We build low-voltage switchboards and need our own main circuit breaker for incomers and feeders.
It is a three-pole draw-out air circuit breaker: a frame stays in the cubicle and the breaker comes out for service.

1. Rating: 1000 A, 690 V, 50 Hz, 8 kV impulse, to IEC 60947-2, indoors at up to 40 °C.
2. The board is rated 65 kA. The breaker must interrupt that, and carry it for 0.5 s.
3. Room: 550 wide, 500 high, 520 deep from the foremost part at rest to the ends of the bar tabs (mm).
4. Shelf: four M10 bolts on 330 x 150. Bar tabs: 50 x 12, two M12 holes, 132 and 172 behind the rear shelf bolts. Phases 115 apart, tab middles 130 and 245 above the shelf.
5. Connected, test and disconnected positions, changed with the door shut. At most 50 N on the hand tool and 50 turns.
6. At most 75 kg complete. Two people lift the removable part: at most 40 kg.
7. It closes equally fast whoever works it, also without control supply, with at most 200 N by hand. On 230 V AC it is ready again within 5 s.
8. Remote closing and opening on 220 V DC. A held command does no harm and never closes it twice.
9. Adjustable overcurrent protection that needs no auxiliary supply.
10. At least 20 control wires of 2.5 mm², live in test, parted when disconnected.
11. Moved while closed, it opens before its main connections part. Its frame stays earthed in every position. Live parts are covered when it is out. Padlocks with 6 mm shackles.
12. Front IP30 with the door shut.
13. 3,000 a year. Upper-middle price: reliability comes before cost.

We have sheet-metal, machining, moulding, welding, plating, heat-treatment, winding and electronics shops, and suppliers for castings, forgings, pressings, springs, rubber and standard parts.

---

## What the fault asks for

Continuous current is the easy case. A 50 x 12 bar carries 1000 A at 1.7 A/mm². The 65 kA fault sets the rest:

- **Thrust.** The peak is about 65 x 2.2 = 143 kA. I estimate that it pushes the breaker out of its connections with 7.3 kN a side.
- **Heat.** 65 kA for 0.5 s heats the thinnest conductor most.
- **Arc.** The gas has to leave upward without reaching the control wiring.

The hand loads are small beside these: an estimated 900 N to push six terminals home, and the energy to close three poles.

## Dividing the depth

From front to back come the controls, the mechanism, the poles, the plug-in connections and the bar tabs. The poles sit in an insulating case whose front wall parts them from the mechanism.

| Choice | Taken | Weighed against it | Why that loses |
|---|---|---|---|
| Place of mechanism | in front of the poles | beside them | frame and lever are about 120 wide; 472 + 120 breaks the 550 limit |
| Sprung connections | on the fixed frame | on the breaker | adds 96 x 20 g = 1.9 kg to the lifted part, and they get knocked when it is set down |
| Racking drive | screw, rack, two cranks | one screw pulling the carriage | 14.6 kN of fault thrust would end in the thread and a 3 mm rim; plates 378 apart could skew |
| Disconnected position | control plugs lift 14 | a further horizontal step | needs longer travel and sliding control contacts |
| Closing energy | charged spring | hand or solenoid directly | a hand gives no fixed speed; 28 J in about 30 ms is 0.9 kW, and there may be no supply |

## Fifty millimetres, then a lock

The M12 x 1.25 screw moves a rack 43 x 1.25 = 53.8 mm. On a 22 mm pitch radius this turns the racking shaft 140°. Two cranks of 36 throw move the carriage 50.

The carriage notch has flanks that are arcs about the shaft. At connected the cranks run on 17° along such an arc, so thrust points at the shaft's axis and can't turn it. The thrust passes through the shaft into bushes in the walls. The rollers then stand 29° above the shaft's level, so each takes 7.3 / cos 29° = 8.3 kN. At the crank seat, 20 across with flats at 16, 8.3 kN x 22 mm = 183 N m gives about 310 MPa at a flat's corner, so the shaft is 42CrMo4.

Effort: 900 N x 36 / 22 = 1.47 kN on the rack. With thread and thrust-washer friction that is about 2.8 N m, or 35 N on the 80 mm crank. A 2 mm pin in the crank shears at about 8 N m and protects the interlocks.

The last part of the turn leaves the breaker still and raises the control connectors. Studs on the lift rods bar the rails until those connectors have parted.

## Plugging in, and never under load

Each terminal enters sixteen sprung copper jaws. Sixteen sections of 42 mm² carry 1.5 A/mm². At test the terminal tips stand 31 from the jaws, with a shutter between.

A roller on the breaker rides over a ramp on the base and lifts the trip rod. After 5 mm of withdrawal the rod has risen about 4 mm and turned the opening half-moon by some 14°; its edge clears the latch at about 11°. The terminals' flats leave the jaws only after 9.5.

An earth spring slides on a strap under the case through the whole 50.

## Contacts and arc

Six fingers share each pole. Repulsion at a contact spot grows with the square of its current, so six spots together repel with a sixth of one spot's force. Each finger has a heel that carries current and a toe that makes first and breaks last against tungsten-copper. The open gap at the heels is 26.

The arc runs up into twelve steel plates, 5 apart. Gas leaves through staggered slots in an insulating baffle and a ribbed cap. A wall on each terminal block shields the wires.

## Spring, toggle and two latches

The closing spring holds 1,940 N charged and 410 N discharged over 23.5 mm: 28 J. Two cams on the main shaft compress it in one turn, by at most eight lever strokes that gain 45° each or by a 15 rpm gear motor in 4 s. The spring throws a toggle past centre. Two polyurethane buffers take what is left.

To open, a half-moon shaft lets a hook go and the toggle folds, even while the drive lever still pushes. An anti-pump pawl uncouples the closing command while the breaker is closed or a trip command lasts. An economiser drops each release coil from 1.6 A to 0.08 A after 80 ms, so commands may be held.

Three current transformers measure and also power the trip board, which frees a spring-driven actuator.

## Pieces and processes at 3,000 a year

| Pieces | Material | Process, and what it asks |
|---|---|---|
| Base, walls, rails, side plates | DC01, S355 | laser cut, bent where needed, zinc; no press tools at this volume |
| Jaws (288,000), arc plates (108,000), fingers | copper ETP, DC01 | stamped; flat profiles |
| Latch pawls, trip hook, charging cams, ratchets | 16MnCr5 | cut flat, case-hardened |
| Racking, main and pole shafts, pinion | 42CrMo4; pole shaft S355 | turned; teeth hobbed |
| Terminals, bar tabs | copper ETP | cut and milled, silvered |
| Case halves, rear panel | SMC | compression moulded; 0.5° draft, steel inserts at the case's main screws |
| Contact cages, chute caps, cheeks and baffles | BMC | moulded |
| Cover, strip, trip housing | PC-ABS V0 | injection moulded; 3 mm cover wall |
| Screen and shutter; pole links | GPO-3; G10 laminate | routed |
| Contact tips | AgSnO2, tungsten-copper | pressed and fired, brazed |

Bought: gear motor, economiser, microswitches, coded switches, needle bearings, braids, magnet, thrust washers, inserts and fasteners.

## Order of assembly

1. Braze tips and braids, then pin the fingers into their cages.
2. Put the moving poles into the front case, close it with the rear case and bolt through. Add the transformers.
3. Stack the mechanism between its side plates, spring discharged. Fit pole shaft, mechanism, releases, lever and motor.
4. Add chutes, control sockets, trip unit, lug arms and cover.
5. Build the frame from the base up: rack, screw, racking shaft, slides, walls, carriage bar, strip.
6. Lower the breaker in. Fit rear panel, crossbar and top plate. Rack through all positions.

## Check against the brief

| Need | Verdict |
|---|---|
| 1 Rating, impulse | to be tested; bare phases are 35 apart at the terminal ears, with walls between |
| 2 65 kA, 0.5 s | to be tested; the braids are hottest: 65 kA / 300 mm² for 0.5 s adds about 195 K from 100 °C |
| 3 Room | met: 472 x 439 x 453 in 550 x 500 x 520; 465 deep with the padlock slide out |
| 4 Shelf and bars | met: 11 mm holes on 330 x 150; 50 x 12 tabs, 115 apart, 130 and 245 up, end 432 - 240 = 192 behind the rear bolts, 20 past the second M12 hole |
| 5 Racking | turns met, 43 of 50; crank and padlock are worked and the pointer is read at the strip's face, door shut; 35 N to be tested, since it rests on the 900 N estimate |
| 6 Mass | to be weighed; estimates are 66 kg complete, 34 kg lifted |
| 7 Closing | 60 / 15 = 4 s by motor, limit 5, met at rated speed; the spring alone sets the closing speed, and lever and ON button need no supply; hand force to be tested, mean 28 J / (2π x 0.13 m) = 34 N, peak estimated at 120 N |
| 8 Remote, held commands | provided; to be tested |
| 9 Protection | self-powered; to be tested |
| 10 Control wires | met: 24 ways where 20 are asked; the breaker itself uses 16, which leaves 8 spare; blades and forks lap 6.2 in test, and the lift of 14 parts them by 7.8 |
| 11 Safety | shutter met, it drops 20 over windows 18 high; padlocks met, holes of 8 and 8.5; earthing met in every position, but its fault current is to be tested: 60 mm² bears 0.6 x 65 = 39 kA for 70 ms and melts within 0.5 s, so strap and spring must grow unless the switchboard clears an earth fault that fast; opening before parting to be tested, with over 4 mm in hand |
| 12 IP30 | to be tested at the gaps round the flags; the two 3 mm holes for a button guard are blind, with 1.8 of wall left, as an open one would admit the 2.5 mm probe, and the upper is drilled through only to fit the guard; the trip unit's two slide switches have knobs 1.5 wide, so their slots are 1.5 + 0.8 = 2.3 wide and stop the probe, while a knob of 2.5 would need 3.3 and let it in |
| 13 Price | not costed |

Besides the earth path, two weak points stay open. The transformers' small cores saturate above about 10 kA, so larger faults are recognised but not measured; tripping must be proven up to 65 kA, or the cores must grow. The toes stand only 1.9 clear when closed, which limits how far the heels may wear; the endurance test must show that this lasts, or the tips need a larger step. 
One thing I don't accept is rails tied only by what they carry: with the breaker lifted off one could be left behind, and the 34 kg set down on them would tip. So a steel bar of 12 x 4 joins the two carriage plates, low across the cover's front, as there is no room under the case. It clears the strip below and the cover's screws above by 2. An empty side drags with an estimated 5 N, which bends the bar by 0.2. Before release the rails must be tried empty, pushed on one side only, then with the full load.

design.py (build123d, millimetres) builds the pieces and their assembly, and ends with product, the parts list, where each made piece names the folder of its shop programs. Its other words: bodies: what moves as one, the first standing still; joins: how the copies of a body hold; joints: a tree, each at 0 in the pose drawn; stops: copies that meet at the end of a range; loops: pins that close a linkage; couples: gears, screws, belts and cables; followers: pushed along until they touch; springs: their two ends; order: each copy with the way it comes from, and how far; show: about six seconds of the product at work; stands: false if it is held, hung or bolted down; mounted: what a wall, door or bench holds; slings: cloth or cord fast to two bodies; bends: pressed aside as the other moves; yearly: how many are made in a year; spec: the ratings, loads, sizes and flows of such a product; drives: what moves each axis; tools: tool points with their payload; harnesses: wires and cables with their ends, holds and runs, cut to length; fills: oil, gas, sand, potting or vacuum in a vessel, not drawn. Part 1 of 8:

FILE: design.py
"""Draw-out air circuit breaker, three poles, 1000 A, 690 V: connected, contacts open, closing spring charged."""

from collections import namedtuple
from math import acos, atan2, cos, degrees, pi, radians, sin, sqrt, tan

from build123d import *


def polar(radius, angle):
    return Vector(radius * cos(radians(angle)), radius * sin(radians(angle)))


def heading(way):
    return degrees(atan2(way.Y, way.X))


def elbow(a, first, b, second, hand=1):
    """Where a link of length first from a meets a link of length second from b."""
    span = (b - a).length
    return a + polar(first, heading(b - a) + hand * degrees(acos((first**2 + span**2 - second**2) / (2 * first * span))))


# x = 0 is the middle pole, y = 0 the cover's face, z = 0 the floor.
# Points of the side view are (y, z), points of the front view (x, z). Of a pair, the right one comes first.
SIDES = (1, -1)
RIGHT, LEFT, BACK, FRONT, UP, DOWN = (1, 0, 0), (-1, 0, 0), (0, 1, 0), (0, -1, 0), (0, 0, 1), (0, 0, -1)
ORIGIN = Vector(0, 0)
DRAFT, SHUT_OFF = 0.5, 3  # of a moulded wall, and where the mould's halves shut on each other
PLAY = 0.2
PRESS = 0.02  # a reamed hole is so much smaller than its pin
GLUE_GAP = 0.08  # a bonded seat is so much larger
RIVET_HEAD, WASHER_T, CENTRE_HOLE, CLIP_GROOVE, WIDE_GROOVE = 1.2, 1.6, 3, 0.75, 1.15
RELIEF_D, RELIEF_LONG, NUT_STUD = 4.6, 2, 10.5  # of the M6 studs
PITCH, RUN_OUT = {3: 0.5, 4: 0.7, 5: 0.8, 6: 1, 8: 1.25, 10: 1.5, 12: 1.75}, 2.5  # pitches of plain hole under a thread
POLE_PITCH = 115
POLES = (-POLE_PITCH, 0, POLE_PITCH)
PARTITIONS = tuple(k * POLE_PITCH for k in (-1.5, -0.5, 0.5, 1.5))
EAR_R, POST_D = 3, 3  # the ears and posts on which the small springs hook

# Coil springs. One that is shorter free than fitted pulls, and its length includes a loop at each end;
Spring = namedtuple("Spring", "wire outer coils free fitted")
RETURN_SPRING = Spring(0.6, 6, 16.25, 21.5, 26.3)
PAWL_SPRING = Spring(0.8, 6, 12.25, 20, RETURN_SPRING.fitted)
HOOK_SPRING = Spring(0.8, 8, 11.25, 22, RETURN_SPRING.fitted)
GRIP_SPRING = Spring(0.8, 7, 19, 29, 36)
SHUTTER_SPRING = Spring(0.7, 8, 22, 30, 69)
CROSSBAR_SPRING = Spring(0.7, 7, 43.25, 44, 108)
CONTACT_SPRING = Spring(1.2, 7, 7.5, 19.8, 18)
BUTTON_SPRING = Spring(0.6, 6.8, 11, 29, 23.5)

# Cradle frame
SHEET = 3
CRADLE_HALF, CRADLE_HIGH = 217.5, 439
WALL_X = CRADLE_HALF - SHEET
CRADLE_FRONT = 45
PANEL_Y, BASE_BACK = 330, 339
BASE_RIM, BASE_FRONT_RIM = 21.5, 42
FOOT_SPREAD = 6.5
FOOT_X, FOOT_HALF = WALL_X + FOOT_SPREAD, CRADLE_HALF + FOOT_SPREAD
FEET_Y, FOOT_KNEES, FOOT_RELIEF = ((CRADLE_FRONT, 234), (307, BASE_BACK)), (24, 40), (4, 46)  # each wall's two feet are cranked outward between these heights
WALL_SCREWS = [(y, 12.5) for y in (70, 145, 220, 320)]
FLOOR_HOLES = [(s * 165, y) for s in SIDES for y in (90, 240)]  # M10, 330 x 150
PANEL_SCREWS = [(s * 202, z) for s in SIDES for z in (118, 245, 295)]
PANEL_FLANGES = ((104, 170), (230, 310))
EARTH_AT = (300, 225)
TOP_Y, TOP_T, TOP_HALF, TOP_LOW = 40, 1.5, 236, 367
TOP_SCREWS = [(s * 228.5, 382) for s in SIDES]
TOP_TAB, WALL_WINDOW = (392, 402), (198, 231)

# Slide bars, rails, carriage plates, grips and rail latches
BAR_T, BAR_LONG = 14, 276
BAR_X, BAR_MID = WALL_X - BAR_T, CRADLE_FRONT + BAR_LONG / 2
LOWER_BAR, UPPER_BAR, GROOVE = (110, 136), (169, 184), 3
BAR_SCREW_Y, BAR_SCREW_Z = (-128, -90, 0, 90, 128), (121, 178)
RAIL_X, RAIL_T, RAIL_FRONT, RAIL_TRAVEL = 203.2, 6, 49, 205
RAIL_STOP, RAIL_CATCH = Vector(317, 164), Vector(62, 139)
WALL_STOP = RAIL_STOP - Vector(RAIL_TRAVEL + 7, 0)
CARRIAGE_X, CARRIAGE_T, CARRIAGE_LOW, CARRIAGE_TOP, RACK_TRAVEL = 189, 5, 50, 180, 50
CARRIAGE_OUT = CARRIAGE_X + CARRIAGE_T
TIE_Y, TIE_Z, TIE_T, TIE_TOP = (30, 42), 45, 4, 86  # the bar between the carriage plates, and the top of its upturned ends
TIE_SCREWS = [Vector(36, z) for z in (62, 78)]
TALON_BACK, TALON_TOP = 342, PANEL_FLANGES[0][0] - 2  # the hook behind the racking notch, which passes under a corner of the rear panel
RAIL_STUDS = [Vector(y, 150) for y in (150, 284, 304)]
RAIL_OVERRUN, RAIL_WASHER_T = 0.8, 1
LUGS, LUG_D, NOTCH_TOP = [Vector(y, 177) for y in (60, 230)], 14, 188  # the breaker's centre of mass lies 95 behind the front pair
ARM_SCREW, ARM_WIDE, LUG_COLLAR = Vector(150, LUGS[0].Y), 30, (24, 6)
LEDGE_Y, LEDGE_Z, LEDGE_WIDE, SLING_Y = (130, 225), 262, 30, 159  # the breaker's hand holds, and the sling holes over its centre of mass
GRIP_T, GRIP_Y, GRIP_Z, GRIP_TRAVEL = 2.5, 30, (27, 109.5), 12
GRIP_X = CARRIAGE_OUT + PLAY
GRIP_STUDS, GRIP_PIN = [Vector(y, 92) for y in (110, 175)], Vector(200.5, 103)
GRIP_SPRING_X, GRIP_HOOK = GRIP_X + GRIP_SPRING.outer / 2, Vector(48, 56)
GRIP_POSTS = [GRIP_HOOK + Vector(y, 0) for y in (2, GRIP_SPRING.fitted - 2)]
LATCH_AT, LATCH_EAR, LATCH_PULL, LATCH_REST = Vector(100, 127), Vector(1, 11), -18, Vector(14, -12.5)
LATCH_X, LATCH_SPRING_X, LATCH_RELIEF = BAR_X - SHEET - 0.1, BAR_X - RETURN_SPRING.outer / 2 - 0.1, 5.6

# Racking drive
SCREW_Z, SCREW_PITCH, SCREW_TURNS = 21, 1.25, 43
NUT_Y, NUT_LONG, COLLAR_D, COLLAR_PIN = 62, 20, 20, 10
STOP_Y, STOP_D, STOP_LONG, SCREW_TAIL = NUT_Y + NUT_LONG + SCREW_PITCH * SCREW_TURNS, 15, 12, 10
BRACKET_Y = STOP_Y + STOP_LONG + 1.25
RIB_X, RIB_T, THRUST_D, THRUST_T = 12.5, 5, 24, 1.5
BRACKET_STUDS = [(s * 36, BRACKET_Y + 18) for s in SIDES]
MODULE, PINION_TEETH, PINION_WIDE, PINION_HUB, PINION_PIN = 2, 22, 20, 36, 17
PINION_R = MODULE * PINION_TEETH / 2
RACK_WIDE, RACK_HIGH, RACK_LONG, RACK_GAPS = 20, 10, 226, 13
RACK_SHAFT = Vector(280, SHEET + RACK_HIGH - MODULE + PINION_R)
RACK_SWING = degrees(SCREW_PITCH * SCREW_TURNS / PINION_R)
RACK_SHAFT_D, RACK_SEAT_D, RACK_ROLLER_D = 25, 20, 14
THROW, THROW_ANGLE, THROW_ROLLER_D, THROW_PIN_D, WEB_T, WEB_GAP = 36, 29, 18, 12, 5, 10  # the two cranks, as they stand at connected
THROW_X, THROW_AT = CARRIAGE_X + CARRIAGE_T / 2, polar(THROW, THROW_ANGLE)
WEB_X = (THROW_X - WEB_GAP / 2 - WEB_T, THROW_X + WEB_GAP / 2)
LIFT_CAM_X, LIFT_CAM_T, LIFT_LEVER_X, LIFT_LEVER_T, CAM_FLATS, SHIM_T = 202.8, 4, 207.5, 4, 16, 1.3
BUSH_FLANGE, JOURNAL_D, JOURNAL_FIT = 5.8, 15, 0.12  # a bush closes by 0.05 as it is pressed in

# Control connectors and their lift
LIFT, LIFT_R, LIFT_DWELL, LIFT_PIN_D, LIFT_TRACK = 14, 38, 105, 8, 8.6
LIFT_PIVOT, LEVER_CLIP_X = Vector(180, RACK_SHAFT.Y + LIFT_R), LIFT_LEVER_X - PLAY
ROD_Y, ROD_WIDE, ROD_T, ROD_STUD_Z = 74, 16, 2.5, 345
ROD_X = WALL_X - PLAY - ROD_T
GATE_AT, GATE_D, GATE_SLOT = Vector(ROD_Y, 162.5), 7, 8
CATCH_AT, CATCH_REACH, CATCH_LIFT, CATCH_EAR, CATCH_STUD_D = Vector(92, 162), Vector(20, -7.5), 14.5, Vector(-8, -14), 4
CATCH_STUD, CATCH_POST = CATCH_AT + CATCH_REACH + Vector(RACK_TRAVEL, 0), CATCH_AT + CATCH_EAR - Vector(24.5, 0)
CATCH_X, CATCH_SPRING_X = RAIL_X - PLAY - SHEET, RAIL_X - PAWL_SPRING.outer / 2 - 0.1
COVER_TOP, CROSSBAR_Z, BLOCK_Y, BLOCK_X = 355, 363, 111, (-111, 0, 111)
CROSSBAR_FRONT, CROSSBAR_HIGH, CROSSBAR_HALF = -19, 13, 208  # its upright face, in front of the blocks' middle
BLOCK_WIDE, BLOCK_DEEP, WAYS, WAY_PITCH, BLOCK_PEG = 92, 24, 8, 9, 40.5
BLOCK_SCREW, SOCKET_SCREW, SOCKET_DEEP = 50.5, (41.5, 332), 24
BLOCK_SEAT, BLOCK_FOOT, BLOCK_BROW, PLUG_FRONT = 3, 3.5, -13, -7
BLOCK_Z = CROSSBAR_Z + SHEET + BLOCK_FOOT
BLOCK_LOW = COVER_TOP + 0.5 - BLOCK_Z
BLADE_T, BLADE_WIDE, BLADE_PROUD, BLADE_ROOT, BLADE_TAB, BLADE_Y, CLAMP_Y = 0.8, 4.8, 9.5, 5, 7, 5, -4
FORK_T, FORK_WIDE, FORK_LONG = 0.8, 4, 14.2
WAY_X = [(k - (WAYS - 1) / 2) * WAY_PITCH for k in range(WAYS)]
CROSSBAR_SPRING_X, CROSSBAR_HOOK = 207, Vector(49, 376.5)
CROSSBAR_POSTS = [CROSSBAR_HOOK + Vector(y, 0) for y in (2, CROSSBAR_SPRING.fitted - 2)]
CROSSBAR_FOLD = 20  # behind the blocks' middle
SHIELD_Y = [CROSSBAR_FOLD + 2 * SHEET + y for y in (0.3, 3)]
SHOE_WIDE, SHOE_T, SHOE_TOE, SHOE_Z, SHOE_SCREWS = 16, 4, 8, CROSSBAR_Z + SHEET, (184, 198)

# Front strip
STRIP_HALF, STRIP_HIGH, STRIP_Y, STRIP_FACE = 179, 43, 8, (1, 39)
STRIP_SCREWS = [(-170.5, 29.5), (170.5, 34), (170.5, 15)]
CRANK_X, POINTER_X, PADLOCK_X, LOCK_BLANKS = -129, -46, 92, (47, 139)
CRANK_D, CRANK_PINS, CRANK_KNOB_Y, CRANK_END = 12, (68, 148), -5, 262
FORK_GAP, FORK_DEEP, KEY_HEX, KEY_LONG = 4.2, 5.7, 8, 10  # the crank's hinges and its hexagon
KEY_TAIL, SHEAR_PIN_D = 14, 2  # the pin shears at 8 N m, three times what racking takes
POINTER_WELL, POINTER_MARKS = 5, (135, 180, 225)  # connected, test, disconnected
POINTER_PATH, POINTER_D, POINTER_BEND = [(0, -1, 0), (0, 49.5, 0), (19.5, 65, 0.7), (-2, 130, -6.3)], 4, 5
POINTER_FLAT, POINTER_GRIP = 1.5, 6  # the flat that turns the pointer: from the rod's axis, and its length
PADLOCK_T, PADLOCK_TRAVEL = 4.5, 12
PADLOCK_STOP = Vector(CRADLE_FRONT + SHEET + PADLOCK_TRAVEL + POST_D / 2, SCREW_Z)
LOCK_T, LOCK_WIDE, LOCK_Y, LOCK_NOSE, LOCK_TRAVEL, LOCK_RIBS = 2, 7, 34, (16, 24), 10, (33, 70)  # the bar that shuts the crank's hole

# Sliding earth contact and racking trip
EARTH_X, EARTH_WIDE, STRAP_T, STRAP_SCREW_Z = PARTITIONS[1], 30, 2, 60  # 60 mm2 of copper bear 39 kA for 70 ms
BOND_X, BOND_EDGE, BOND_WASHER = EARTH_X - 15, 9, (14, 1.5)
EARTH_CREST, EARTH_SLOPE, EARTH_T = 142, 35, 2
EARTH_STUDS = [(EARTH_X, y) for y in (212, 226)]
TRIP_ROD_X, TRIP_FOOT, TRIP_LIFT = 45, Vector(116, 53.5), 6.3
TRIP_ROD_STUDS = [Vector(97, 83), Vector(52, 220)]
RAMP_X, RAMP_Y, RAMP_SLOPE = 51, TRIP_FOOT.X - RACK_TRAVEL / 2, 40
RAMP_STUDS = [(RAMP_X + 18, RAMP_Y + s * 14) for s in SIDES]
BASE_STUDS = BRACKET_STUDS + EARTH_STUDS + RAMP_STUDS

# Main terminals, jaw clusters and shutter
BAR_W, BAR_H = 50, 12
TERMINAL_Z = (130, 245)
TERMINALS = [(x, z) for z in TERMINAL_Z for x in POLES]
EAR_HALF, EAR_LONG, EAR_SCREW = 40, 12, 33
PAD_SCREWS = [(x + s * EAR_SCREW, z) for x, z in TERMINALS for s in SIDES]
TERMINAL_TIP, PAD_FRONT, PAD_END, PAD_LAP = 291, 294, 432, 80
JAW_T, JAW_COUNT, JAW_Y, JAW_REACH, JAW_BACK, JAW_NOTCH = 5, 8, 294.5, 15.5, 18.5, 15
JAW_SEAT, PLUG_LEAD = 1, 2.5
LEAF_T, LEAF_SCREWS = 1.5, [(s * 12, 324.7) for s in SIDES]
PANEL_T, SCREEN_Y, SHUTTER_LIFT, SHOULDER_THREAD, SHOULDER_TAPPED = 8, 268, 20, 13, 12
SHUTTER_Y, SHUTTER_GUIDE = SCREEN_Y - SHEET - 0.35, (8.5, SHEET + 0.7)
SHUTTER_SCREWS = [(s * POLE_PITCH / 2, z) for s in SIDES for z in (150, 240)]
SHUTTER_LOW, SHUTTER_SPRING_X, SHUTTER_LOCK, SHACKLE_HOLE = 108, POLE_PITCH / 2, Vector(POLE_PITCH, 68), 8
SHUTTER_HOOK = Vector(SCREEN_Y, 63)
SHUTTER_EYE = SHUTTER_HOOK.Y + SHUTTER_SPRING.fitted

# Case
CASE_FRONT, CASE_SPLIT, CASE_BACK, CASE_WALL, CASE_LEDGE = 126, 190, 255, 8, 16
CASE_HALF, CASE_LOW, CASE_TOP, CELL_HALF = 180, 46, 349, 51.5
CASE_BOLTS = [(x, z) for x in PARTITIONS for z in (80, 310)]
TONGUE_T, TONGUE_HIGH, BOLT_SPIGOT, BOSS_HALF, CAGE_JOURNAL, CAGE_GUIDE = 4, 6, 11, 10, (47.3, 53), (197, 205)
COLLAR_Y, CHANNEL_HALF, CHANNEL_Z, CHANNEL_RISE, SILL_R = 143.5, 10.7, (168, 223.5), 14, 86.5  # the passage of a pole's link; its sill is an arc about the cage's pivot
HORN_X, HORN_Y, HORN_TOP = (171.5, 177.5), BLOCK_Y + CROSSBAR_FOLD + SHEET, CROSSBAR_Z - SHEET  # two horns on its top take the crossbar along
INSERTS = {5: (8, 12), 6: (10, 15), 8: (12, 18)}  # outer thread and length of the steel inserts
SQUARE_NUT, NUT_SEAT = (10, 5), CASE_FRONT + CASE_WALL
CT_Y, CT_HALF, CT_SCREW, CT_FLANGE = 227, (45, 34), 41, 2.5
CT_MIDDLE, CT_LEG, CT_SECTION, CT_COIL, CT_BUILD, FORMER_T = 10.5, 20.5, (12, 12), 56, 4, 0.5
CT_DEEP, CT_PIN_D, CT_LINK_D, CT_LINK_Y = 23, 2, 1, CASE_BACK - 2 * CT_MIDDLE + 0.5
CT_PINS = [(-(CT_COIL + CT_PIN_D) / 2, s * 29) for s in SIDES]
CT_DUCTS = [(x + CT_PINS[0][0], CASE_LOW + 6) for x in POLES]
LUG_SEAT, LUG_THREAD, LUG_TAPPED, PILLAR_THREAD = CASE_HALF - 0.8, 25, 20, 12
CHUTE_SCREW_X, CHUTE_SCREW_Y = (24, -24), (CASE_FRONT + CASE_LEDGE / 2, CASE_BACK - CASE_LEDGE / 2)
CHUTE_HALF, ARC_PLATES, ARC_PITCH, ARC_T, ARC_FIRST, ARC_LOW = 44, 12, 7, 2, 147, 268
CHUTE_CAP_T, CAP_SEAT, CAP_HIGH, ARC_TABS, CHEEK_SCREWS = 6, 4, 14, (15, 50), [(y, 342.5) for y in (160, 220)]
CHUTE_Y, CAP_RIB, VENT_HALF = (CASE_FRONT + CASE_BACK) / 2, (9, 47.5, 12), 29  # the rib's width, half length and depth
BAFFLE_T, BAFFLE_HIGH, BAFFLE_TABS = 3, 6, (-15, 15)

# Cover
NOSE_HALF, NOSE_Z, NOSE_DEEP, COVER_WALL = 160, (68, 334), 44, 3
COVER_HALF = 186
COVER_SCREWS = [(PARTITIONS[0], 341), (PARTITIONS[2], 343), (PARTITIONS[3], 341), (PARTITIONS[0], 57), (PARTITIONS[3], 57)]
TRIP_X, TRIP_WINDOW_HALF, TRIP_WINDOW_Z = -107, 40.5, (79, 321.5)
BUTTON_X, BUTTON_Z, BUTTON_W, BUTTON_H, BUTTON_WELL, BUTTON_TRAVEL = 30.5, 245.5, 28, 26, 16, 7.5
KEEPER_Y, KEEPER_T, KEEPER_SCREWS = BUTTON_WELL + BUTTON_TRAVEL + 1.8, 1.5, [(s * 7, BUTTON_Z) for s in SIDES]
FLAG_Z, FLAG_W, FLAG_H = 201.5, 29, 13
SLOT_X, SLOT_TOP, SLOT_DEEP, HANDLE_X, HANDLE_TOP = (57, 83), 322.5, 28.5, (60, 80), 301.5
SLOT_WALL, SLOT_GAP, SLOT_GUARD = 2.5, 1, 204  # the lever fills a mouth in the slot's floor but for this gap; from this height a steel flange stands behind it
SLOT_MOUTH = (98.5, HANDLE_TOP + SLOT_GAP)
LABEL_X, LABEL_Z = (90, 153), (78.5, 196, 259.5)

# Trip unit
TRIP_HALF, TRIP_Z, TRIP_FACE_Y, TRIP_SPLIT = 43, (72, 330), 3.2, 9
TRIP_BACK = NOSE_DEEP + COVER_WALL
DIALS = [(-122, 197), (-96, 197), (-81, 197), (-96, 176.5), (-81, 176.5), (-96, 156), (-96, 114.5), (-81, 114.5)]
DIAL_D, RESET_AT, RESET_D, TEST_SOCKET, LAMP_KEY = 8, (-109.5, 313), 7, (-115, 115), (-140, 186)
LAMPS, LAMP_WIDE, KEY_WIDE = [(-141, 201), (-141, 193), (-135.5, 114.5)], 3, 4.5
SELECTORS, SELECTOR_KNOB, SELECTOR_TRAVEL = [(-133, 171.5), (-122, 171.5)], (1.5, 3), 3.5  # so narrow that the slot stops a 2.5 mm probe
SELECTOR_SET = (1, -1)  # the left one is set up, the right one down
BOARD_Y, BOARD_T, BOARD_HALF, BOARD_Z = 17, 1.6, 39, (92, 320)
RESET_FOOT, RESET_PROUD, RESET_GUIDE, DIAL_SEAT, FACE_SEAT = 30, 2.5, 11.5, 7, TRIP_SPLIT - 2.5
BOARD_SCREWS = [(TRIP_X + s * 32, z) for s in SIDES for z in (99, 215, 305)]
BOARD_PLUGS = [(135, 6), (240, 4), (290, 2)]  # height and ways of the sockets at the board's right edge
FACE_SCREWS = [(TRIP_X, TRIP_Z[0] + 3.5), (TRIP_X, TRIP_Z[1] - 3.5)]
TRIP_PILLARS = [(TRIP_X - 18, 110), (TRIP_X + 18, 110), (TRIP_X, 285)]

# Stored-energy mechanism
PLATE_X, PLATE_T, PLATE_FRONT, PLATE_TOP = 31, 4, 15, 278
PLATE_OUT = PLATE_X + PLATE_T
PLATE_SCREW_Z, DECK_SCREW_Z, DECK_TENON = (129, 268), 294, (46, 56)
MAIN, POLE_SHAFT, POLE_SHAFT_D, POLE_JOURNAL = Vector(70, 150), Vector(108, 230), 20, 17.7  # 0.3 of play takes up the welded shaft's run-out
HOOK_ARM, HOOK_T, HOOK_SWING = Vector(-46, 0), 6, 21.5
HOOK_PIN = MAIN + HOOK_ARM
CRANK_R, CRANK_ANGLE, CRANK_EYE, POLE_SWING = 27, 241, 8.2, 54
UPPER_LINK, LOWER_LINK, LINK_T, TOGGLE_SHUT = 59, 51.5, 3, 26.1
INNER_LINK_X = HOOK_T / 2 + PLAY
OUTER_LINK_X = INNER_LINK_X + LINK_T + PLAY
CRANK_PIN = POLE_SHAFT + polar(CRANK_R, CRANK_ANGLE)
KNEE = elbow(HOOK_PIN, UPPER_LINK, CRANK_PIN, LOWER_LINK)
TOGGLE_OPEN = heading(KNEE - HOOK_PIN)
CHEEK_X, CHEEK_T, DRIVE_SWING, SPACER_D = 12.5, 4, 46, 23.2
DRIVE_REST = 43  # the toggle is past centre, and the spring meets its buffers
ROLLER_ARM, PUSHER_ARM, FINGER_ARM, ROLLER_D = polar(36, 70), polar(29, 118), polar(38, -50), 16
CAM_X, CAM_T, CAM_STEP, CAM_FALL, CATCH_NOSE, CATCH_T, CLAW_RAKE = 19, 6, 130, 9, polar(30, 105), 5, 15
CATCH_COLLAR = BUSH_FLANGE - CATCH_T - 0.1  # of the bush beside the catch: 0.5 of end play for the main shaft
NECK_D, SPINDLE_NECK = 8.4, (PLATE_X - CAM_X - CAM_T - 0.5, PLATE_X - CAM_X + 0.5)
SPRING_SEAT, SPRING_SLOPE, SPRING_D, SPRING_NOSE, SEAT_T, SEAT_TENON = Vector(135, 91), -14, 36, 14, 6, 18
SPRING_WAY = polar(1, SPRING_SLOPE)
SPRING_LONG = (SPRING_SEAT - HOOK_PIN - FINGER_ARM).dot(SPRING_WAY) - ROLLER_D / 2 - SPRING_NOSE
SPRING_TOP = SPRING_SEAT - SPRING_WAY * SPRING_LONG
CLOSING_SPRING = Spring(6, SPRING_D, 7.5, 99, SPRING_LONG)  # shot-peened; 410 N discharged, 1,940 N charged
TAPPET_D, GUIDE_D, EAR_T, EAR_X, EAR_HIGH, CUSHION_T, YOKE_T, YOKE_TENON = 22, 14, 5, (18.2, PLATE_X - 0.5), 16, 8, 10, 12
CUSHION_AT = SPRING_TOP + SPRING_WAY * ((FINGER_ARM.rotate(Axis.Z, -DRIVE_REST) - FINGER_ARM).dot(SPRING_WAY) - EAR_T - CUSHION_T)
YOKE_AT = CUSHION_AT - SPRING_WAY * YOKE_T
OPENING_ANCHOR, OPENING_X, HOOK_REST, SEAT_ROD = Vector(26, 221), 17.5, Vector(112, 128), Vector(149, 88)
LOOP_SEAT, LOOP_GROOVE = 7, (OPENING_X - 1.25, OPENING_X + 1.25)
OPENING_WAY = (CRANK_PIN - OPENING_ANCHOR).normalized()
OPENING_HOOK, OPENING_SPRING = OPENING_ANCHOR - OPENING_WAY * 6, Spring(2, 14.4, 21, 69, (CRANK_PIN - OPENING_ANCHOR).length + 10.5)
HOOK_TAIL = HOOK_REST - MAIN + polar(9.1, 80)
HOOK_STOP = MAIN + (HOOK_TAIL + polar(9.05, 68)).rotate(Axis.Z, HOOK_SWING)
TIE_RODS = [HOOK_REST, OPENING_ANCHOR, Vector(26, 84), Vector(106, 266), SEAT_ROD, HOOK_STOP]
LATCH_REACH, MOON_D, MOON_FIT, MOON_SINK, MOON_TURN = 33, 10, 0.06, 0.3, 22
OPEN_PAWL, CLOSE_PAWL, PAWL_T = Vector(40, 232), Vector(78, 196), 4
TAIL_CORNER, PAWL_TOE, PAWL_TOE_R, HOOK_FACE, CLOSE_PAWL_SWING = Vector(MOON_D / 2 + 0.3, LATCH_REACH - 0.7), Vector(20, -7.5), 5, 35, 18
TRIP_MOON, CLOSE_MOON = OPEN_PAWL + Vector(0, LATCH_REACH), CLOSE_PAWL + Vector(0, LATCH_REACH)
CLOSE_PAWL_X, OUTSIDE_X = PLATE_X - PLAY - PAWL_T, PLATE_OUT + PLAY
NEEDLE_CUP, BAIL_X, CLOSE_LEVER_T = (14, 10), PLATE_OUT + 0.8, 6
TRIP_CUT, CLOSE_CUT = (-HOOK_T / 2 - 1.7, HOOK_T / 2 + 1.7), (CLOSE_PAWL_X - 0.7, PLATE_X)
HOOK_EAR, HOOK_PULL = Vector(27, 36), -31
OPEN_EAR, OPEN_PULL = Vector(14, 16), 20
CLOSE_EAR, CLOSE_PULL = Vector(-14, 16), 180
CLOSE_SPRING_X, PADDLE_SPRING_X, PAWL_SPRING_X = CLOSE_PAWL_X + 1.1, -PLATE_OUT - 3.1, 2.9
PADDLE_TOE, PADDLE_ARM, PADDLE_EAR, PADDLE_REST, TOE_R = Vector(0, -20), Vector(-15, 0), Vector(13, 0), Vector(-3.8, -11.5), 4.5
BUTTON_SPRING_X, BUTTON_SPRING_Y, BUTTON_SPRING_Z = PLATE_X + PLATE_T / 2, (4.5, 4.5 + BUTTON_SPRING.fitted), 238.5
TRIP_BAR, TRIP_BAR_HIGH = Vector(-19, 9.5), 8
TAB_ROOT, TAB_HIGH, TAB_ANGLE, MOON_FLATS = 9.2, 6, -20, 7
PUMP_X, PUMP_T, PUMP_HEAD, PUMP_NOTCH, PUMP_LIFT, PUMP_EAR = OUTSIDE_X + CLOSE_LEVER_T + PLAY, 3, 11, 151, 9, Vector(-15.5, 0)
PUMP_SPRING_X, INTERLOCK_X, STEM_X = PUMP_X + 0.5, PUMP_X + 0.4, BAIL_X + PAWL_T / 2
Moon = namedtuple("Moon", "d cut way flats neck")  # a latch shaft: its flats lie this way from the middle, its head begins at neck the other way
TRIP_SHAFT = Moon(MOON_D - 0.01, TRIP_CUT, 1, (BAIL_X - PLAY, BAIL_X + PAWL_T + PLAY), BAIL_X + PAWL_T + 1.2)
CLOSE_SHAFT = Moon(MOON_D - MOON_FIT, CLOSE_CUT, -1, (OUTSIDE_X, OUTSIDE_X + PAWL_T + PLAY), PUMP_X)
FLAG_AT, FLAG_R, FLAG_X, FLAG_ARC, FLAG_SWING = Vector(28, FLAG_Z), 23, (16.7, 46), (130, 197), 35
FLAG_ARM, FLAG_LINK_X, FLAG_LINK_T = polar(37, 277), 41.7, 1.5
FLAG_CLIPS = (-FLAG_X[1] - 0.1 - CLIP_GROOVE, FLAG_X[0] - 0.1 - CLIP_GROOVE, PLATE_OUT + 0.1)
FLAG_SPRING, FLAG_PEG, FLAG_SPRING_X = Spring(0.4, 5, 24, 18, 28), Vector(-8.5, 0), PLATE_X - 3
FLAG_HOOK = FLAG_AT + FLAG_PEG + Vector(0, 2)
RATCHET_R, RATCHET_ROOT, RATCHET_TEETH, PAWL_R, PAWL_LEAD = 26, 22.5, 24, 40, 50
DRIVE_PAWL_ANGLE, HOLD_PAWL_ANGLE, PAWL_EAR, PAWL_PULL = 132, 210, Vector(8, 8), 120  # the driving pawl returns 3 degrees past its tooth
LEVER_X, LEVER_SWING, LEVER_STOP = 62, 55, polar(40, -60)
LEVER_EAR, LEVER_ANCHOR = Vector(-6, 36), Vector(110, 173)
LEVER_WAY = (LEVER_ANCHOR - MAIN - LEVER_EAR).normalized()
LEVER_SPRING = Spring(1.2, 11, 19.25, 45, (LEVER_ANCHOR - MAIN - LEVER_EAR).length + 4.2)
LEVER_SPRING_X = LEVER_X + PLATE_T / 2
POST_GROOVE = (LEVER_SPRING_X - PLATE_OUT - 1, LEVER_SPRING_X - PLATE_OUT + 1)
HANDLE_RIVETS = [Vector(-55, v) for v in (75, 130)]
HANDLE_WALL, HANDLE_DEEP, HANDLE_SWEEP, HANDLE_FOOT_R, HANDLE_ARC = 2.5, 24.5, 160, 63, (188, 236)  # its foot is a drum about the main shaft, between these angles
MOTOR_X, MOTOR_CAN, MOTOR_PILLARS = 95, Vector(10, -48), [Vector(48, 84), Vector(112, 84)]
BEARING_WIDE, BEARING_SCREW = 12, 17
BEARING_SCREWS = [(x, POLE_SHAFT.Y + s * BEARING_SCREW) for x in PARTITIONS for s in SIDES]
FRAME_SCREWS = [(x, z) for x in PARTITIONS[1:3] for z in (*PLATE_SCREW_Z, DECK_SCREW_Z)]

# The two releases and the trip actuator: tubular push solenoids that are screwed to a deck. Heights are from its top
SHUNT_X, ACTUATOR_X, RELEASE_X, STROKE, FREE_FLIGHT = 0, -27, OUTSIDE_X + CLOSE_LEVER_T / 2, 7, 1.4
CAN_D, CAN_WALL, CAN_SEAT, END_T, END_BOSS, LEAD_HOLE, LEAD_Z = 26, 1.5, 24, 3, 16, 12, 8
SPIGOT_D, RELEASE_SCREWS, ACTUATOR_SCREWS = 7, [Vector(s * 9.4, 0) for s in SIDES], [Vector(0, s * 9) for s in SIDES]
ARMATURE_D, ARMATURE_FIT, PLUNGER_D, SPRING_POCKET, CONE_HIGH = 12, 0.1, 4, 6.8, 2.2
RESIDUAL_GAP, SLEEVE_D, SLEEVE_WALL, GATE_FLAT = 0.2, 4.9, 0.4, 0.7
BOBBIN_EYE, RELEASE_FLANGE, ACTUATOR_FLANGE, WRAP_T = 14.4, (22, 2.5), (22.6, 1.2), 0.4  # diameter and thickness of the flanges, for 220 V and for 12 V
ECONOMISER_AT, ECONOMISER, ECONOMISER_SCREWS = Vector(-37.5, 80), (28, 40, 15), [Vector(0, s * 25) for s in SIDES]
RELEASE_BOBBIN, RELEASE_ARMATURE, PLUNGER_GRIP = (END_T, 35), (19.5, 44.5), 10
CONE_FLOOR = RELEASE_ARMATURE[0] - STROKE - RESIDUAL_GAP
ACTUATOR_BOBBIN, ACTUATOR_ARMATURE, MAGNET_T = (11, 32), (8.5, 22), 2
RELEASE_SPRING, ACTUATOR_SPRING = Spring(0.5, 6.4, 8, 24, 18.5), Spring(1.05, 7.1, 12.5, 29.6, 18.3)  # 2 to 5 N; 50 to 19 N, shot-peened
ACTUATOR_POCKET = ACTUATOR_SPRING.outer + 2 * PLAY
RELEASE_SPRING_Z, ACTUATOR_SPRING_Z = RELEASE_ARMATURE[0] - RELEASE_SPRING.fitted, 10.8

# The rocker by which the fired actuator pops the reset button out, and the button sets the actuator again
ROCKER_D, ROCKER_BEND, ROCKER_ARM, ROCKER_SWING = 3, 4, 10.4, 39.4
ROCKER_SLOT = ROCKER_D + PLAY
ROCKER_AT, ROCKER_X = Vector(TRIP_SPLIT + ROCKER_SLOT / 2, 323.1), (RESET_AT[0] + 9.5, ACTUATOR_X - 14)
ROCKER_RIB, ROCKER_EAR = ROCKER_X[0] + ROCKER_BEND + 1.5, ROCKER_X[1] - ROCKER_BEND - 0.5
SPOOL_ARM, BUTTON_ARM = polar(ROCKER_ARM, ROCKER_SWING / 2), polar(ROCKER_ARM, ROCKER_SWING / 2 - 90)
ROCKER_PATH = [(x, arm.X, arm.Y) for arm, xs in ((BUTTON_ARM, (RESET_AT[0] - RESET_D / 2, ROCKER_X[0])), (ORIGIN, ROCKER_X), (SPOOL_ARM, (ROCKER_X[1], ACTUATOR_X - 3.3))) for x in xs]
RESET_SLOT = RESET_FOOT - ROCKER_AT.X - BUTTON_ARM.X
BOARD_NOTCH = (RESET_AT[0] - RESET_GUIDE / 2 - 0.5, ROCKER_X[0] + 2.5), (RESET_AT[1] - RESET_GUIDE / 2 - 0.5, TRIP_Z[1])
SPOOL_Z, SPOOL_T, SPOOL_NECK = ROCKER_AT.Y + SPOOL_ARM.Y - PLATE_TOP - SHEET, 1.2, 6

# Auxiliary switches and the motor's end-of-charge switch
MICROSWITCH_L = 27.8  # body length
MICROSWITCH_H = 15.9  # body height
MICROSWITCH_T = 10.3  # body thickness
MICROSWITCH_HOLE = 3.1  # mounting holes
MICROSWITCH_HX = 22.2  # holes' distance along the body
MICROSWITCH_HY = 10.3  # holes' distance across the body
MICROSWITCH_PLUNGER = 6.3  # plunger's place along the body, from its middle
MICROSWITCH_FREE = 10.75  # plunger's top above the body's middle, free
MICROSWITCH_TAB = 4.8  # width of the push-on terminals
MICROSWITCH_TAB_T = 0.5  # terminals' thickness
MICROSWITCH_TAB_L = 8  # terminals' length
SWITCH_T, SWITCH_PRESS, AUX_CAM_R, MOTOR_CAM_R = 2, 1.8, 13.5, 24
AUX_X, AUX_SCREW_Z = 160, (268, 294)
AUX_AT = POLE_SHAFT - Vector(AUX_CAM_R + MICROSWITCH_FREE + PLAY, MICROSWITCH_PLUNGER)
AUX_PLUNGERS = [AUX_X - k * MICROSWITCH_T for k in (0.5, 1.5)]
LIMIT_X, LIMIT_AT = MOTOR_X - SWITCH_T, MAIN + Vector(MICROSWITCH_PLUNGER, SWITCH_PRESS - MOTOR_CAM_R - MICROSWITCH_FREE)
AUX_TIE, LIMIT_TIE, DECK_TIE = Vector(98, 284), Vector(94, 181), Vector(12, 64)

# Moving poles; the points of a cage are from its pivot, as it stands upright
POLE_ARM, POLE_LINK = polar(32, 280), 37  # closed, the links stop short of dead centre, so the contact springs help to open
CAGE_AT, CAGE_EYE, FINGER_AT = Vector(CASE_SPLIT, 112), Vector(-19.5, 96), Vector(10, 102)
POLE_PIN = POLE_SHAFT + POLE_ARM
CAGE_PIN = elbow(CAGE_AT, CAGE_EYE.length, POLE_PIN, POLE_LINK, -1)
CAGE_OPEN = heading(CAGE_PIN - CAGE_AT) - heading(CAGE_EYE)
CAGE_HALF, CAGE_CHEEK, CAGE_SEATS = 33, 8.6, [(8, CAGE_EYE), (8, FINGER_AT)]
CAGE_BROW, BROW_R, BUFFER_T, BUFFER_WIDE, CAGE_NOSE, NOSE_R = Vector(-12, 128), 5, 12, 16, Vector(-45, 85), 120
CHIN_R, CHIN_HALF, CHIN_ANGLE = SILL_R + 0.6, CHANNEL_HALF - 0.6, 124.5
FINGERS, FINGER_T, FINGER_PITCH = 6, 8, 8.1
FINGER_X = [x + (k - (FINGERS - 1) / 2) * FINGER_PITCH for x in POLES for k in range(FINGERS)]
CONTACT_Y, TIP_T, TIP_HIGH, TIP_CROWN, ARCING_Z, ARCING_GAP = 212, 2, 10, 30, 264, 1.9
CAGE_SHUT, FINGER_SHUT = -1.45, 9.5  # their lean with the contacts closed
TIP_AT = FINGER_AT + (Vector(CONTACT_Y - TIP_T, TERMINAL_Z[1]) - CAGE_AT - FINGER_AT.rotate(Axis.Z, CAGE_SHUT)).rotate(Axis.Z, -FINGER_SHUT)
TIP_TOE, TIP_BACKING = Vector(-ARCING_GAP, ARCING_Z - TERMINAL_Z[1]), 0.5  # from the heel of the moving tip
CONTACT_SEAT, HEEL = Vector(-14, 126), Vector(10, 58)
LOWER_FRONT, BRAID_T, BRAID_R, BRAID_LOW = 203, 11, 16, 94
RUNNER_SCREW_X, RUNNER_SCREW_Y, RUNNER_Z = (12, -12), 222, ARCING_Z + TIP_HIGH / 2


def on_cage(point):
    """A point of the cage in the side view, with the contacts open."""
    return CAGE_AT + point.rotate(Axis.Z, CAGE_OPEN)


def spring_post(ear, pull):
    """Where the post stands whose return spring pulls an ear that way."""
    return ear + polar(RETURN_SPRING.fitted - (RETURN_SPRING.wire + POST_D) / 2, pull)


def core_size(d):
    """The tap drill of a metric thread."""
    return round(d - PITCH[d] + 0.01, 1)


def pawl_ear(angle):
    """The spring ear of the ratchet pawl that stands at this angle round the main shaft, from that shaft."""
    return (Vector(PAWL_R, 0) + PAWL_EAR).rotate(Axis.Z, angle)


# ---------------------------------------------------------------- Sketches and features that the pieces share


def belt(*wheels):
    """The outline that runs anticlockwise round circles (centre, radius). A negative radius is a hollow, 0 a corner."""
    wheels = [(Vector(centre), radius) for centre, radius in wheels]
    pairs = list(zip(wheels, wheels[1:] + wheels[:1]))
    normals = [heading(b - a) - degrees(acos((ra - rb) / (b - a).length)) for (a, ra), (b, rb) in pairs]
    with BuildSketch() as sketch:
        with BuildLine():
            for k, ((a, ra), (b, rb)) in enumerate(pairs):
                come, go = normals[k - 1], normals[k]
                if ra:
                    turn = (go - come) % 360 if ra > 0 else -((come - go) % 360)
                    ThreePointArc(a + polar(ra, come), a + polar(ra, come + turn / 2), a + polar(ra, go))
                Line(a + polar(ra, go), b + polar(rb, go))
        make_face()
    return sketch.sketch


def outline(*corners, r=0):
    """A polygon of corners (u, v), rounded by r, or (u, v, radius)."""
    points, wheels = [Vector(*tuple(c)[:2]) for c in corners], []
    for k, corner in enumerate(corners):
        radius = corner[2] if isinstance(corner, tuple) and len(corner) > 2 else r
        come, go = heading(points[k] - points[k - 1]), heading(points[(k + 1) % len(points)] - points[k])
        turn = (go - come + 180) % 360 - 180
        radius = radius if turn > 0 else -radius
        wheels.append((points[k] + polar(radius / cos(radians(turn / 2)), come + turn / 2 + 90), radius))
    return belt(*wheels)


def about(middle, half):
    return middle - half, middle + half


def window(us, vs, r=0):
    (u0, u1), (v0, v1) = sorted(us), sorted(vs)
    return outline((u0, v0), (u1, v0), (u1, v1), (u0, v1), r=r)


def slot(a, b, wide):
    return belt((a, wide / 2), (b, wide / 2))


def bent_strip(t, *corners):
    """The edge view of a strip along its middle line; each corner between the ends has an inside radius."""
    points = [Vector(*corner[:2]) for corner in corners]
    ways = [heading(b - a) for a, b in zip(points, points[1:])]
    faces = {s: [] for s in SIDES}
    for corner, point, come, go in zip(corners, points, ways[:1] + ways, ways + ways[-1:]):
        turn = (go - come + 180) % 360 - 180
        for s in SIDES:
            edge = point + polar(t / 2 / cos(radians(turn / 2)), come + turn / 2 - 90 * s)
            faces[s].append((edge.X, edge.Y, corner[2] + t * (s * turn > 0) if turn else 0))
    return outline(*faces[1], *reversed(faces[-1]))


def discs(d, *centres):
    with BuildSketch() as sketch:
        with Locations(*centres):
            Circle(d / 2)
    return sketch.sketch


def hexagon(across):
    return outline(*[polar(across / sqrt(3), 60 * k) for k in range(6)])


def two_flats(d, across):
    with BuildSketch() as sketch:
        Circle(d / 2)
        Rectangle(d, across, mode=Mode.INTERSECT)
    return sketch.sketch


def sector(inner, outer, start, end):
    with BuildSketch() as sketch:
        with BuildLine():
            CenterArc(ORIGIN, outer, start, end - start)
            if inner:
                CenterArc(ORIGIN, inner, start, end - start)
            for angle in (start, end):
                Line(polar(inner, angle), polar(outer, angle))
        make_face()
    return sketch.sketch


def layer(sketch, z0, z1, draft=0, mode=Mode.ADD, plane=Plane.XY):
    """Extrudes a sketch, or a list of them, from z0 to z1 over a plane; with draft it narrows on the way."""
    faces = [face.moved(plane.offset(z0).location) for one in (sketch if isinstance(sketch, list) else [sketch]) for face in one.faces()]
    extrude([face if z1 > z0 else -face for face in faces], abs(z1 - z0), taper=draft, mode=mode)


def pocket(sketch, z0, z1, draft=0, plane=Plane.XY):
    layer(sketch, z0, z1, draft, Mode.SUBTRACT, plane)


def pad(sketch, y0, y1, draft=DRAFT):
    """A sketch of the front view, drawn from y0 to y1."""
    layer(sketch, -y0, -y1, draft, plane=Plane.XZ)


def core(sketch, y0, y1, draft=DRAFT):
    pocket(sketch, -y0, -y1, draft, Plane.XZ)


def shut_off(xs, zs, y0, y1):
    """The steel that forms a notch in a moulded rim at y0; it narrows to these sizes at y1."""
    lean = abs(y1 - y0) * tan(radians(SHUT_OFF))
    pad(window(*[(low - lean, high + lean) for low, high in (xs, zs)]), y0, y1, SHUT_OFF)


def pierce(*sketches):
    extrude([face for sketch in sketches for face in sketch.faces()], 30, both=True, mode=Mode.SUBTRACT)


def holes(d, *centres):
    pierce(discs(d, *centres))


def drill(d, at, way, depth):
    pocket(discs(d, ORIGIN), 0, depth, plane=Plane(at, z_dir=way))


def tapped(d, way, depth, *mouths):
    """Blind tapped holes."""
    for size, deep in ((d, depth), (core_size(d), depth + RUN_OUT * PITCH[d])):
        extrude([Plane(mouth, z_dir=way) * discs(size, ORIGIN).face() for mouth in mouths], deep, mode=Mode.SUBTRACT)


def centre_hole(z, way):
    """The seat for a lathe's centre, in the end at z that faces this way."""
    cone = [(0, z), (0, z - way * CENTRE_HOLE), (CENTRE_HOLE * tan(radians(30)), z)]
    revolve(outline(*cone[::way]).moved(Plane.XZ.location).faces(), Axis.Z, mode=Mode.SUBTRACT)


def flange(root, out, up, wide, high, t):
    """A square bend of inside radius t and its leg. root: the middle of the line where the bend begins, on its outside."""
    plane = Plane(root, x_dir=out, z_dir=Vector(out).cross(Vector(up)))
    with BuildSketch() as section:
        with Locations((0, 2 * t)):
            add(sector(t, 2 * t, 270, 360))
        add(window((t, 2 * t), (2 * t, high)))
    layer(section.sketch, -wide / 2, wide / 2, plane=plane)


def turned(start, *steps, bore=0, edge=0.3):
    """Revolves steps (diameter, length) about z, from z = start, and breaks the two end edges."""
    points, z = [], start
    for d, length in steps:
        points += [(d / 2, z), (d / 2, z + length)]
        z += length
    if edge:
        first, last = points[0][0], points[-1][0]
        points = [(first - edge, start), (first, start + edge), *points[1:-1], (last, z - edge), (last - edge, z)]
    revolve(outline((bore / 2, start), *points, (bore / 2, z)).moved(Plane.XZ.location).faces(), Axis.Z)


def round_piece(start, *steps, bore=0, edge=0.3):
    with BuildPart() as piece:
        turned(start, *steps, bore=bore, edge=edge)
    return piece.part


def riveted_stud(shank, grip, *steps):
    """A stud that stands on z = 0, its tail spun over behind a plate as thick as grip."""
    return round_piece(-grip - RIVET_HEAD, (shank + 2, RIVET_HEAD), (shank, grip), *steps)


def coil_spring(spring):
    return round_piece(0, (spring.outer, spring.fitted), bore=spring.outer - 2 * spring.wire, edge=0)


def mirrored(part, plane):
    with BuildPart() as piece:
        add(part)
        mirror(about=plane, mode=Mode.REPLACE)
    return piece.part


# ---------------------------------------------------------------- Standard parts

# The metric threads of the breaker, and the pins that are pressed into its cages, are locked with compound
PAN_HEADS = {2.9: (5.5, 2.4), 3: (5.6, 2.4), 4: (8, 3.1), 4.2: (8, 3.5), 5: (9.5, 3.7), 6: (12, 4.6)}
BUTTON_HEADS = {5: (9.5, 2.75, 3), 6: (10.5, 3.3, 4), 8: (14, 4.4, 5)}
CAP_HEADS = {5: (8.5, 4), 6: (10, 5), 8: (13, 6)}
NUTS = {5: (8, 4.7), 6: (10, 5.2), 8: (13, 6.8)}
CLINCH_NUTS = {5: (8.7, 2), 6: (11, 4)}
CLINCH_HOLE = {5: 6.4, 6: 8.7}
WASHERS = {3: (3.2, 7, 0.5), 6: (6.4, 12, WASHER_T), 8: (8.4, 16, WASHER_T)}
CLIPS = {4: (9, 0.7), 5: (11, 0.7), 6: (12, 0.7), 9: (18.5, 1.1)}


def make_pan_screw(d, length, pointed=False):
    across, high = PAN_HEADS[d]
    tip = (0.1 * d, 0.8 * d) if pointed else (0.4 * d, 0.1 * d)
    with BuildPart() as screw:
        with BuildSketch(Plane.XZ):
            with BuildLine():
                Polyline((0.3 * across, high), (0, high), (0, -length), (tip[0], -length), (d / 2, tip[1] - length), (d / 2, 0), (across / 2, 0), (across / 2, 0.45 * high))
                TangentArc((across / 2, 0.45 * high), (0.3 * across, high), tangent=(-0.2, 1))
            make_face()
        revolve(axis=Axis.Z)
        for u, v in ((0.26, 0.06), (0.06, 0.26)):  # cross recess
            pocket(window(about(0, u * across), about(0, v * across)), high, 0.45 * high)
    return screw.part


def make_button_screw(d, length):
    across, high, key = BUTTON_HEADS[d]
    with BuildPart() as screw:
        with BuildSketch(Plane.XZ):
            with BuildLine():
                Polyline((0.24 * across, high), (0, high), (0, -length), (d / 2 - 0.6, -length), (d / 2, 0.6 - length), (d / 2, 0), (across / 2, 0), (across / 2, 0.15 * high))
                ThreePointArc((across / 2, 0.15 * high), (0.39 * across, 0.65 * high), (0.24 * across, high))
            make_face()
        revolve(axis=Axis.Z)
        pocket(hexagon(key), high, 0.35 * high)
    return screw.part


def make_cap_screw(d, length):
    across, key = CAP_HEADS[d]
    with BuildPart() as screw:
        turned(-length, (d, length), (across, d), edge=0.5)
        pocket(hexagon(key), d, 0.45 * d)
    return screw.part


def make_nut(d):
    across, high = NUTS[d]
    with BuildPart() as nut:
        turned(0, (1.16 * across, high), bore=d, edge=0.7)
        layer(hexagon(across), 0, high, mode=Mode.INTERSECT)
    return nut.part


def make_square_nut():
    across, high = SQUARE_NUT
    with BuildPart() as nut:
        extrude(window(about(0, across / 2), about(0, across / 2), 0.5), high)
        holes(6, ORIGIN)
    return nut.part


def make_insert(d):
    across, long = INSERTS[d]
    return round_piece(-long, (across, long), bore=d, edge=0.5)


def make_conical_washer():
    """As it is pressed flat."""
    return round_piece(0, BOND_WASHER, bore=WASHERS[6][0], edge=0)


def make_needle_bearing():
    return round_piece(0, NEEDLE_CUP, bore=MOON_D + 0.03)


def make_washer(d):
    bore, across, t = WASHERS[d]
    return round_piece(0, (across, t), bore=bore, edge=0)


def make_small_washer():
    bore, _, t = WASHERS[3]
    return round_piece(0, (6, t), bore=bore, edge=0)


def make_dowel(d, length):
    return round_piece(0, (d, length))


def make_spring_pin(d, length):
    with BuildPart() as pin:
        turned(0, (d, length), bore=0.6 * d)
        pocket(window(about(0, 0.06 * d), (-d, 0)), 0, length)
    return pin.part


def make_grooved_pin(length):
    """As driven; its round head keeps a spring's loop on."""
    with BuildPart() as pin:
        with BuildSketch(Plane.XZ):
            with BuildLine():
                Polyline((0, 1.8), (0, -length), (0.38 * POST_D, -length), (POST_D / 2, 0.9 - length), (POST_D / 2, 0), (2.6, 0))
                TangentArc((0, 1.8), (2.6, 0), tangent=(1, 0))
            make_face()
        revolve(axis=Axis.Z)
    return pin.part

def make_clinch_stud():
    with BuildPart() as stud:
        turned(0, (5, 12), edge=0)
        chamfer(stud.edges().sort_by(Axis.Z)[-1], 0.6)
    return stud.part


def make_clinch_nut(d):
    return round_piece(-0.9, (CLINCH_HOLE[d], 0.9), CLINCH_NUTS[d], bore=d, edge=0)


def make_clip(groove):
    across, t = CLIPS[groove]
    with BuildPart() as clip:
        turned(0, (across, t), bore=groove, edge=0)
        pierce(window((0, across), about(0, 0.42 * groove)))
    return clip.part


def make_rivet():
    with BuildPart() as rivet:
        with BuildSketch(Plane.XZ):
            with BuildLine():
                Polyline((3.5, 0), (2, 0), (2, -6), (3.5, -6))
                TangentArc((0, 2.4), (3.5, 0), tangent=(1, 0))
                TangentArc((0, -8.4), (3.5, -6), tangent=(1, 0))
                Line((0, 2.4), (0, -8.4))
            make_face()
        revolve(axis=Axis.Z)
    return rivet.part


def make_return_spring():
    return coil_spring(RETURN_SPRING)


def make_pawl_spring():
    return coil_spring(PAWL_SPRING)


# ---------------------------------------------------------------- Cradle: frame


def make_base():
    half, front, back = FOOT_X - 2 * SHEET, CRADLE_FRONT + 2 * SHEET, BASE_BACK - 2 * SHEET
    waist = (FEET_Y[0][1], FEET_Y[1][0])
    with BuildPart() as base:
        extrude(window(about(0, half), (front, back)), SHEET)
        holes(11, *FLOOR_HOLES)
        holes(5, *BASE_STUDS)
        pierce(*[window((s * (WALL_X - 1), s * FOOT_X), waist) for s in SIDES])  # between their feet the walls go straight down
        for s in SIDES:
            for start, end in ((front, waist[0]), (waist[1], back)):
                flange((s * half, (start + end) / 2, 0), (s, 0, 0), UP, end - start, BASE_RIM, SHEET)
            flange((s * (half + RIB_X) / 2, back, 0), BACK, UP, half - RIB_X, BASE_RIM, SHEET)  # the rack's tail passes between these two
        flange((0, front, 0), FRONT, UP, 2 * half, BASE_FRONT_RIM, SHEET)
        passages = [window((s * STRIP_HALF, s * FOOT_X), (GRIP_Z[0] - 2, 50)) for s in SIDES]  # for the grips
        passages += [discs(12.2, (0, SCREW_Z)), discs(4.3, (POINTER_X, SCREW_Z)), discs(13, (CRANK_X, SCREW_Z)), discs(CLINCH_HOLE[5], *STRIP_SCREWS)]
        passages += [window(about(PADLOCK_X, PADLOCK_T / 2 + PLAY), about(SCREW_Z, 6 + PLAY))]
        for passage in passages:
            core(passage, CRADLE_FRONT, CRADLE_FRONT + SHEET, 0)
        pocket(discs(CLINCH_HOLE[6], *WALL_SCREWS), -FOOT_X, FOOT_X, plane=Plane.YZ)
    return base.part
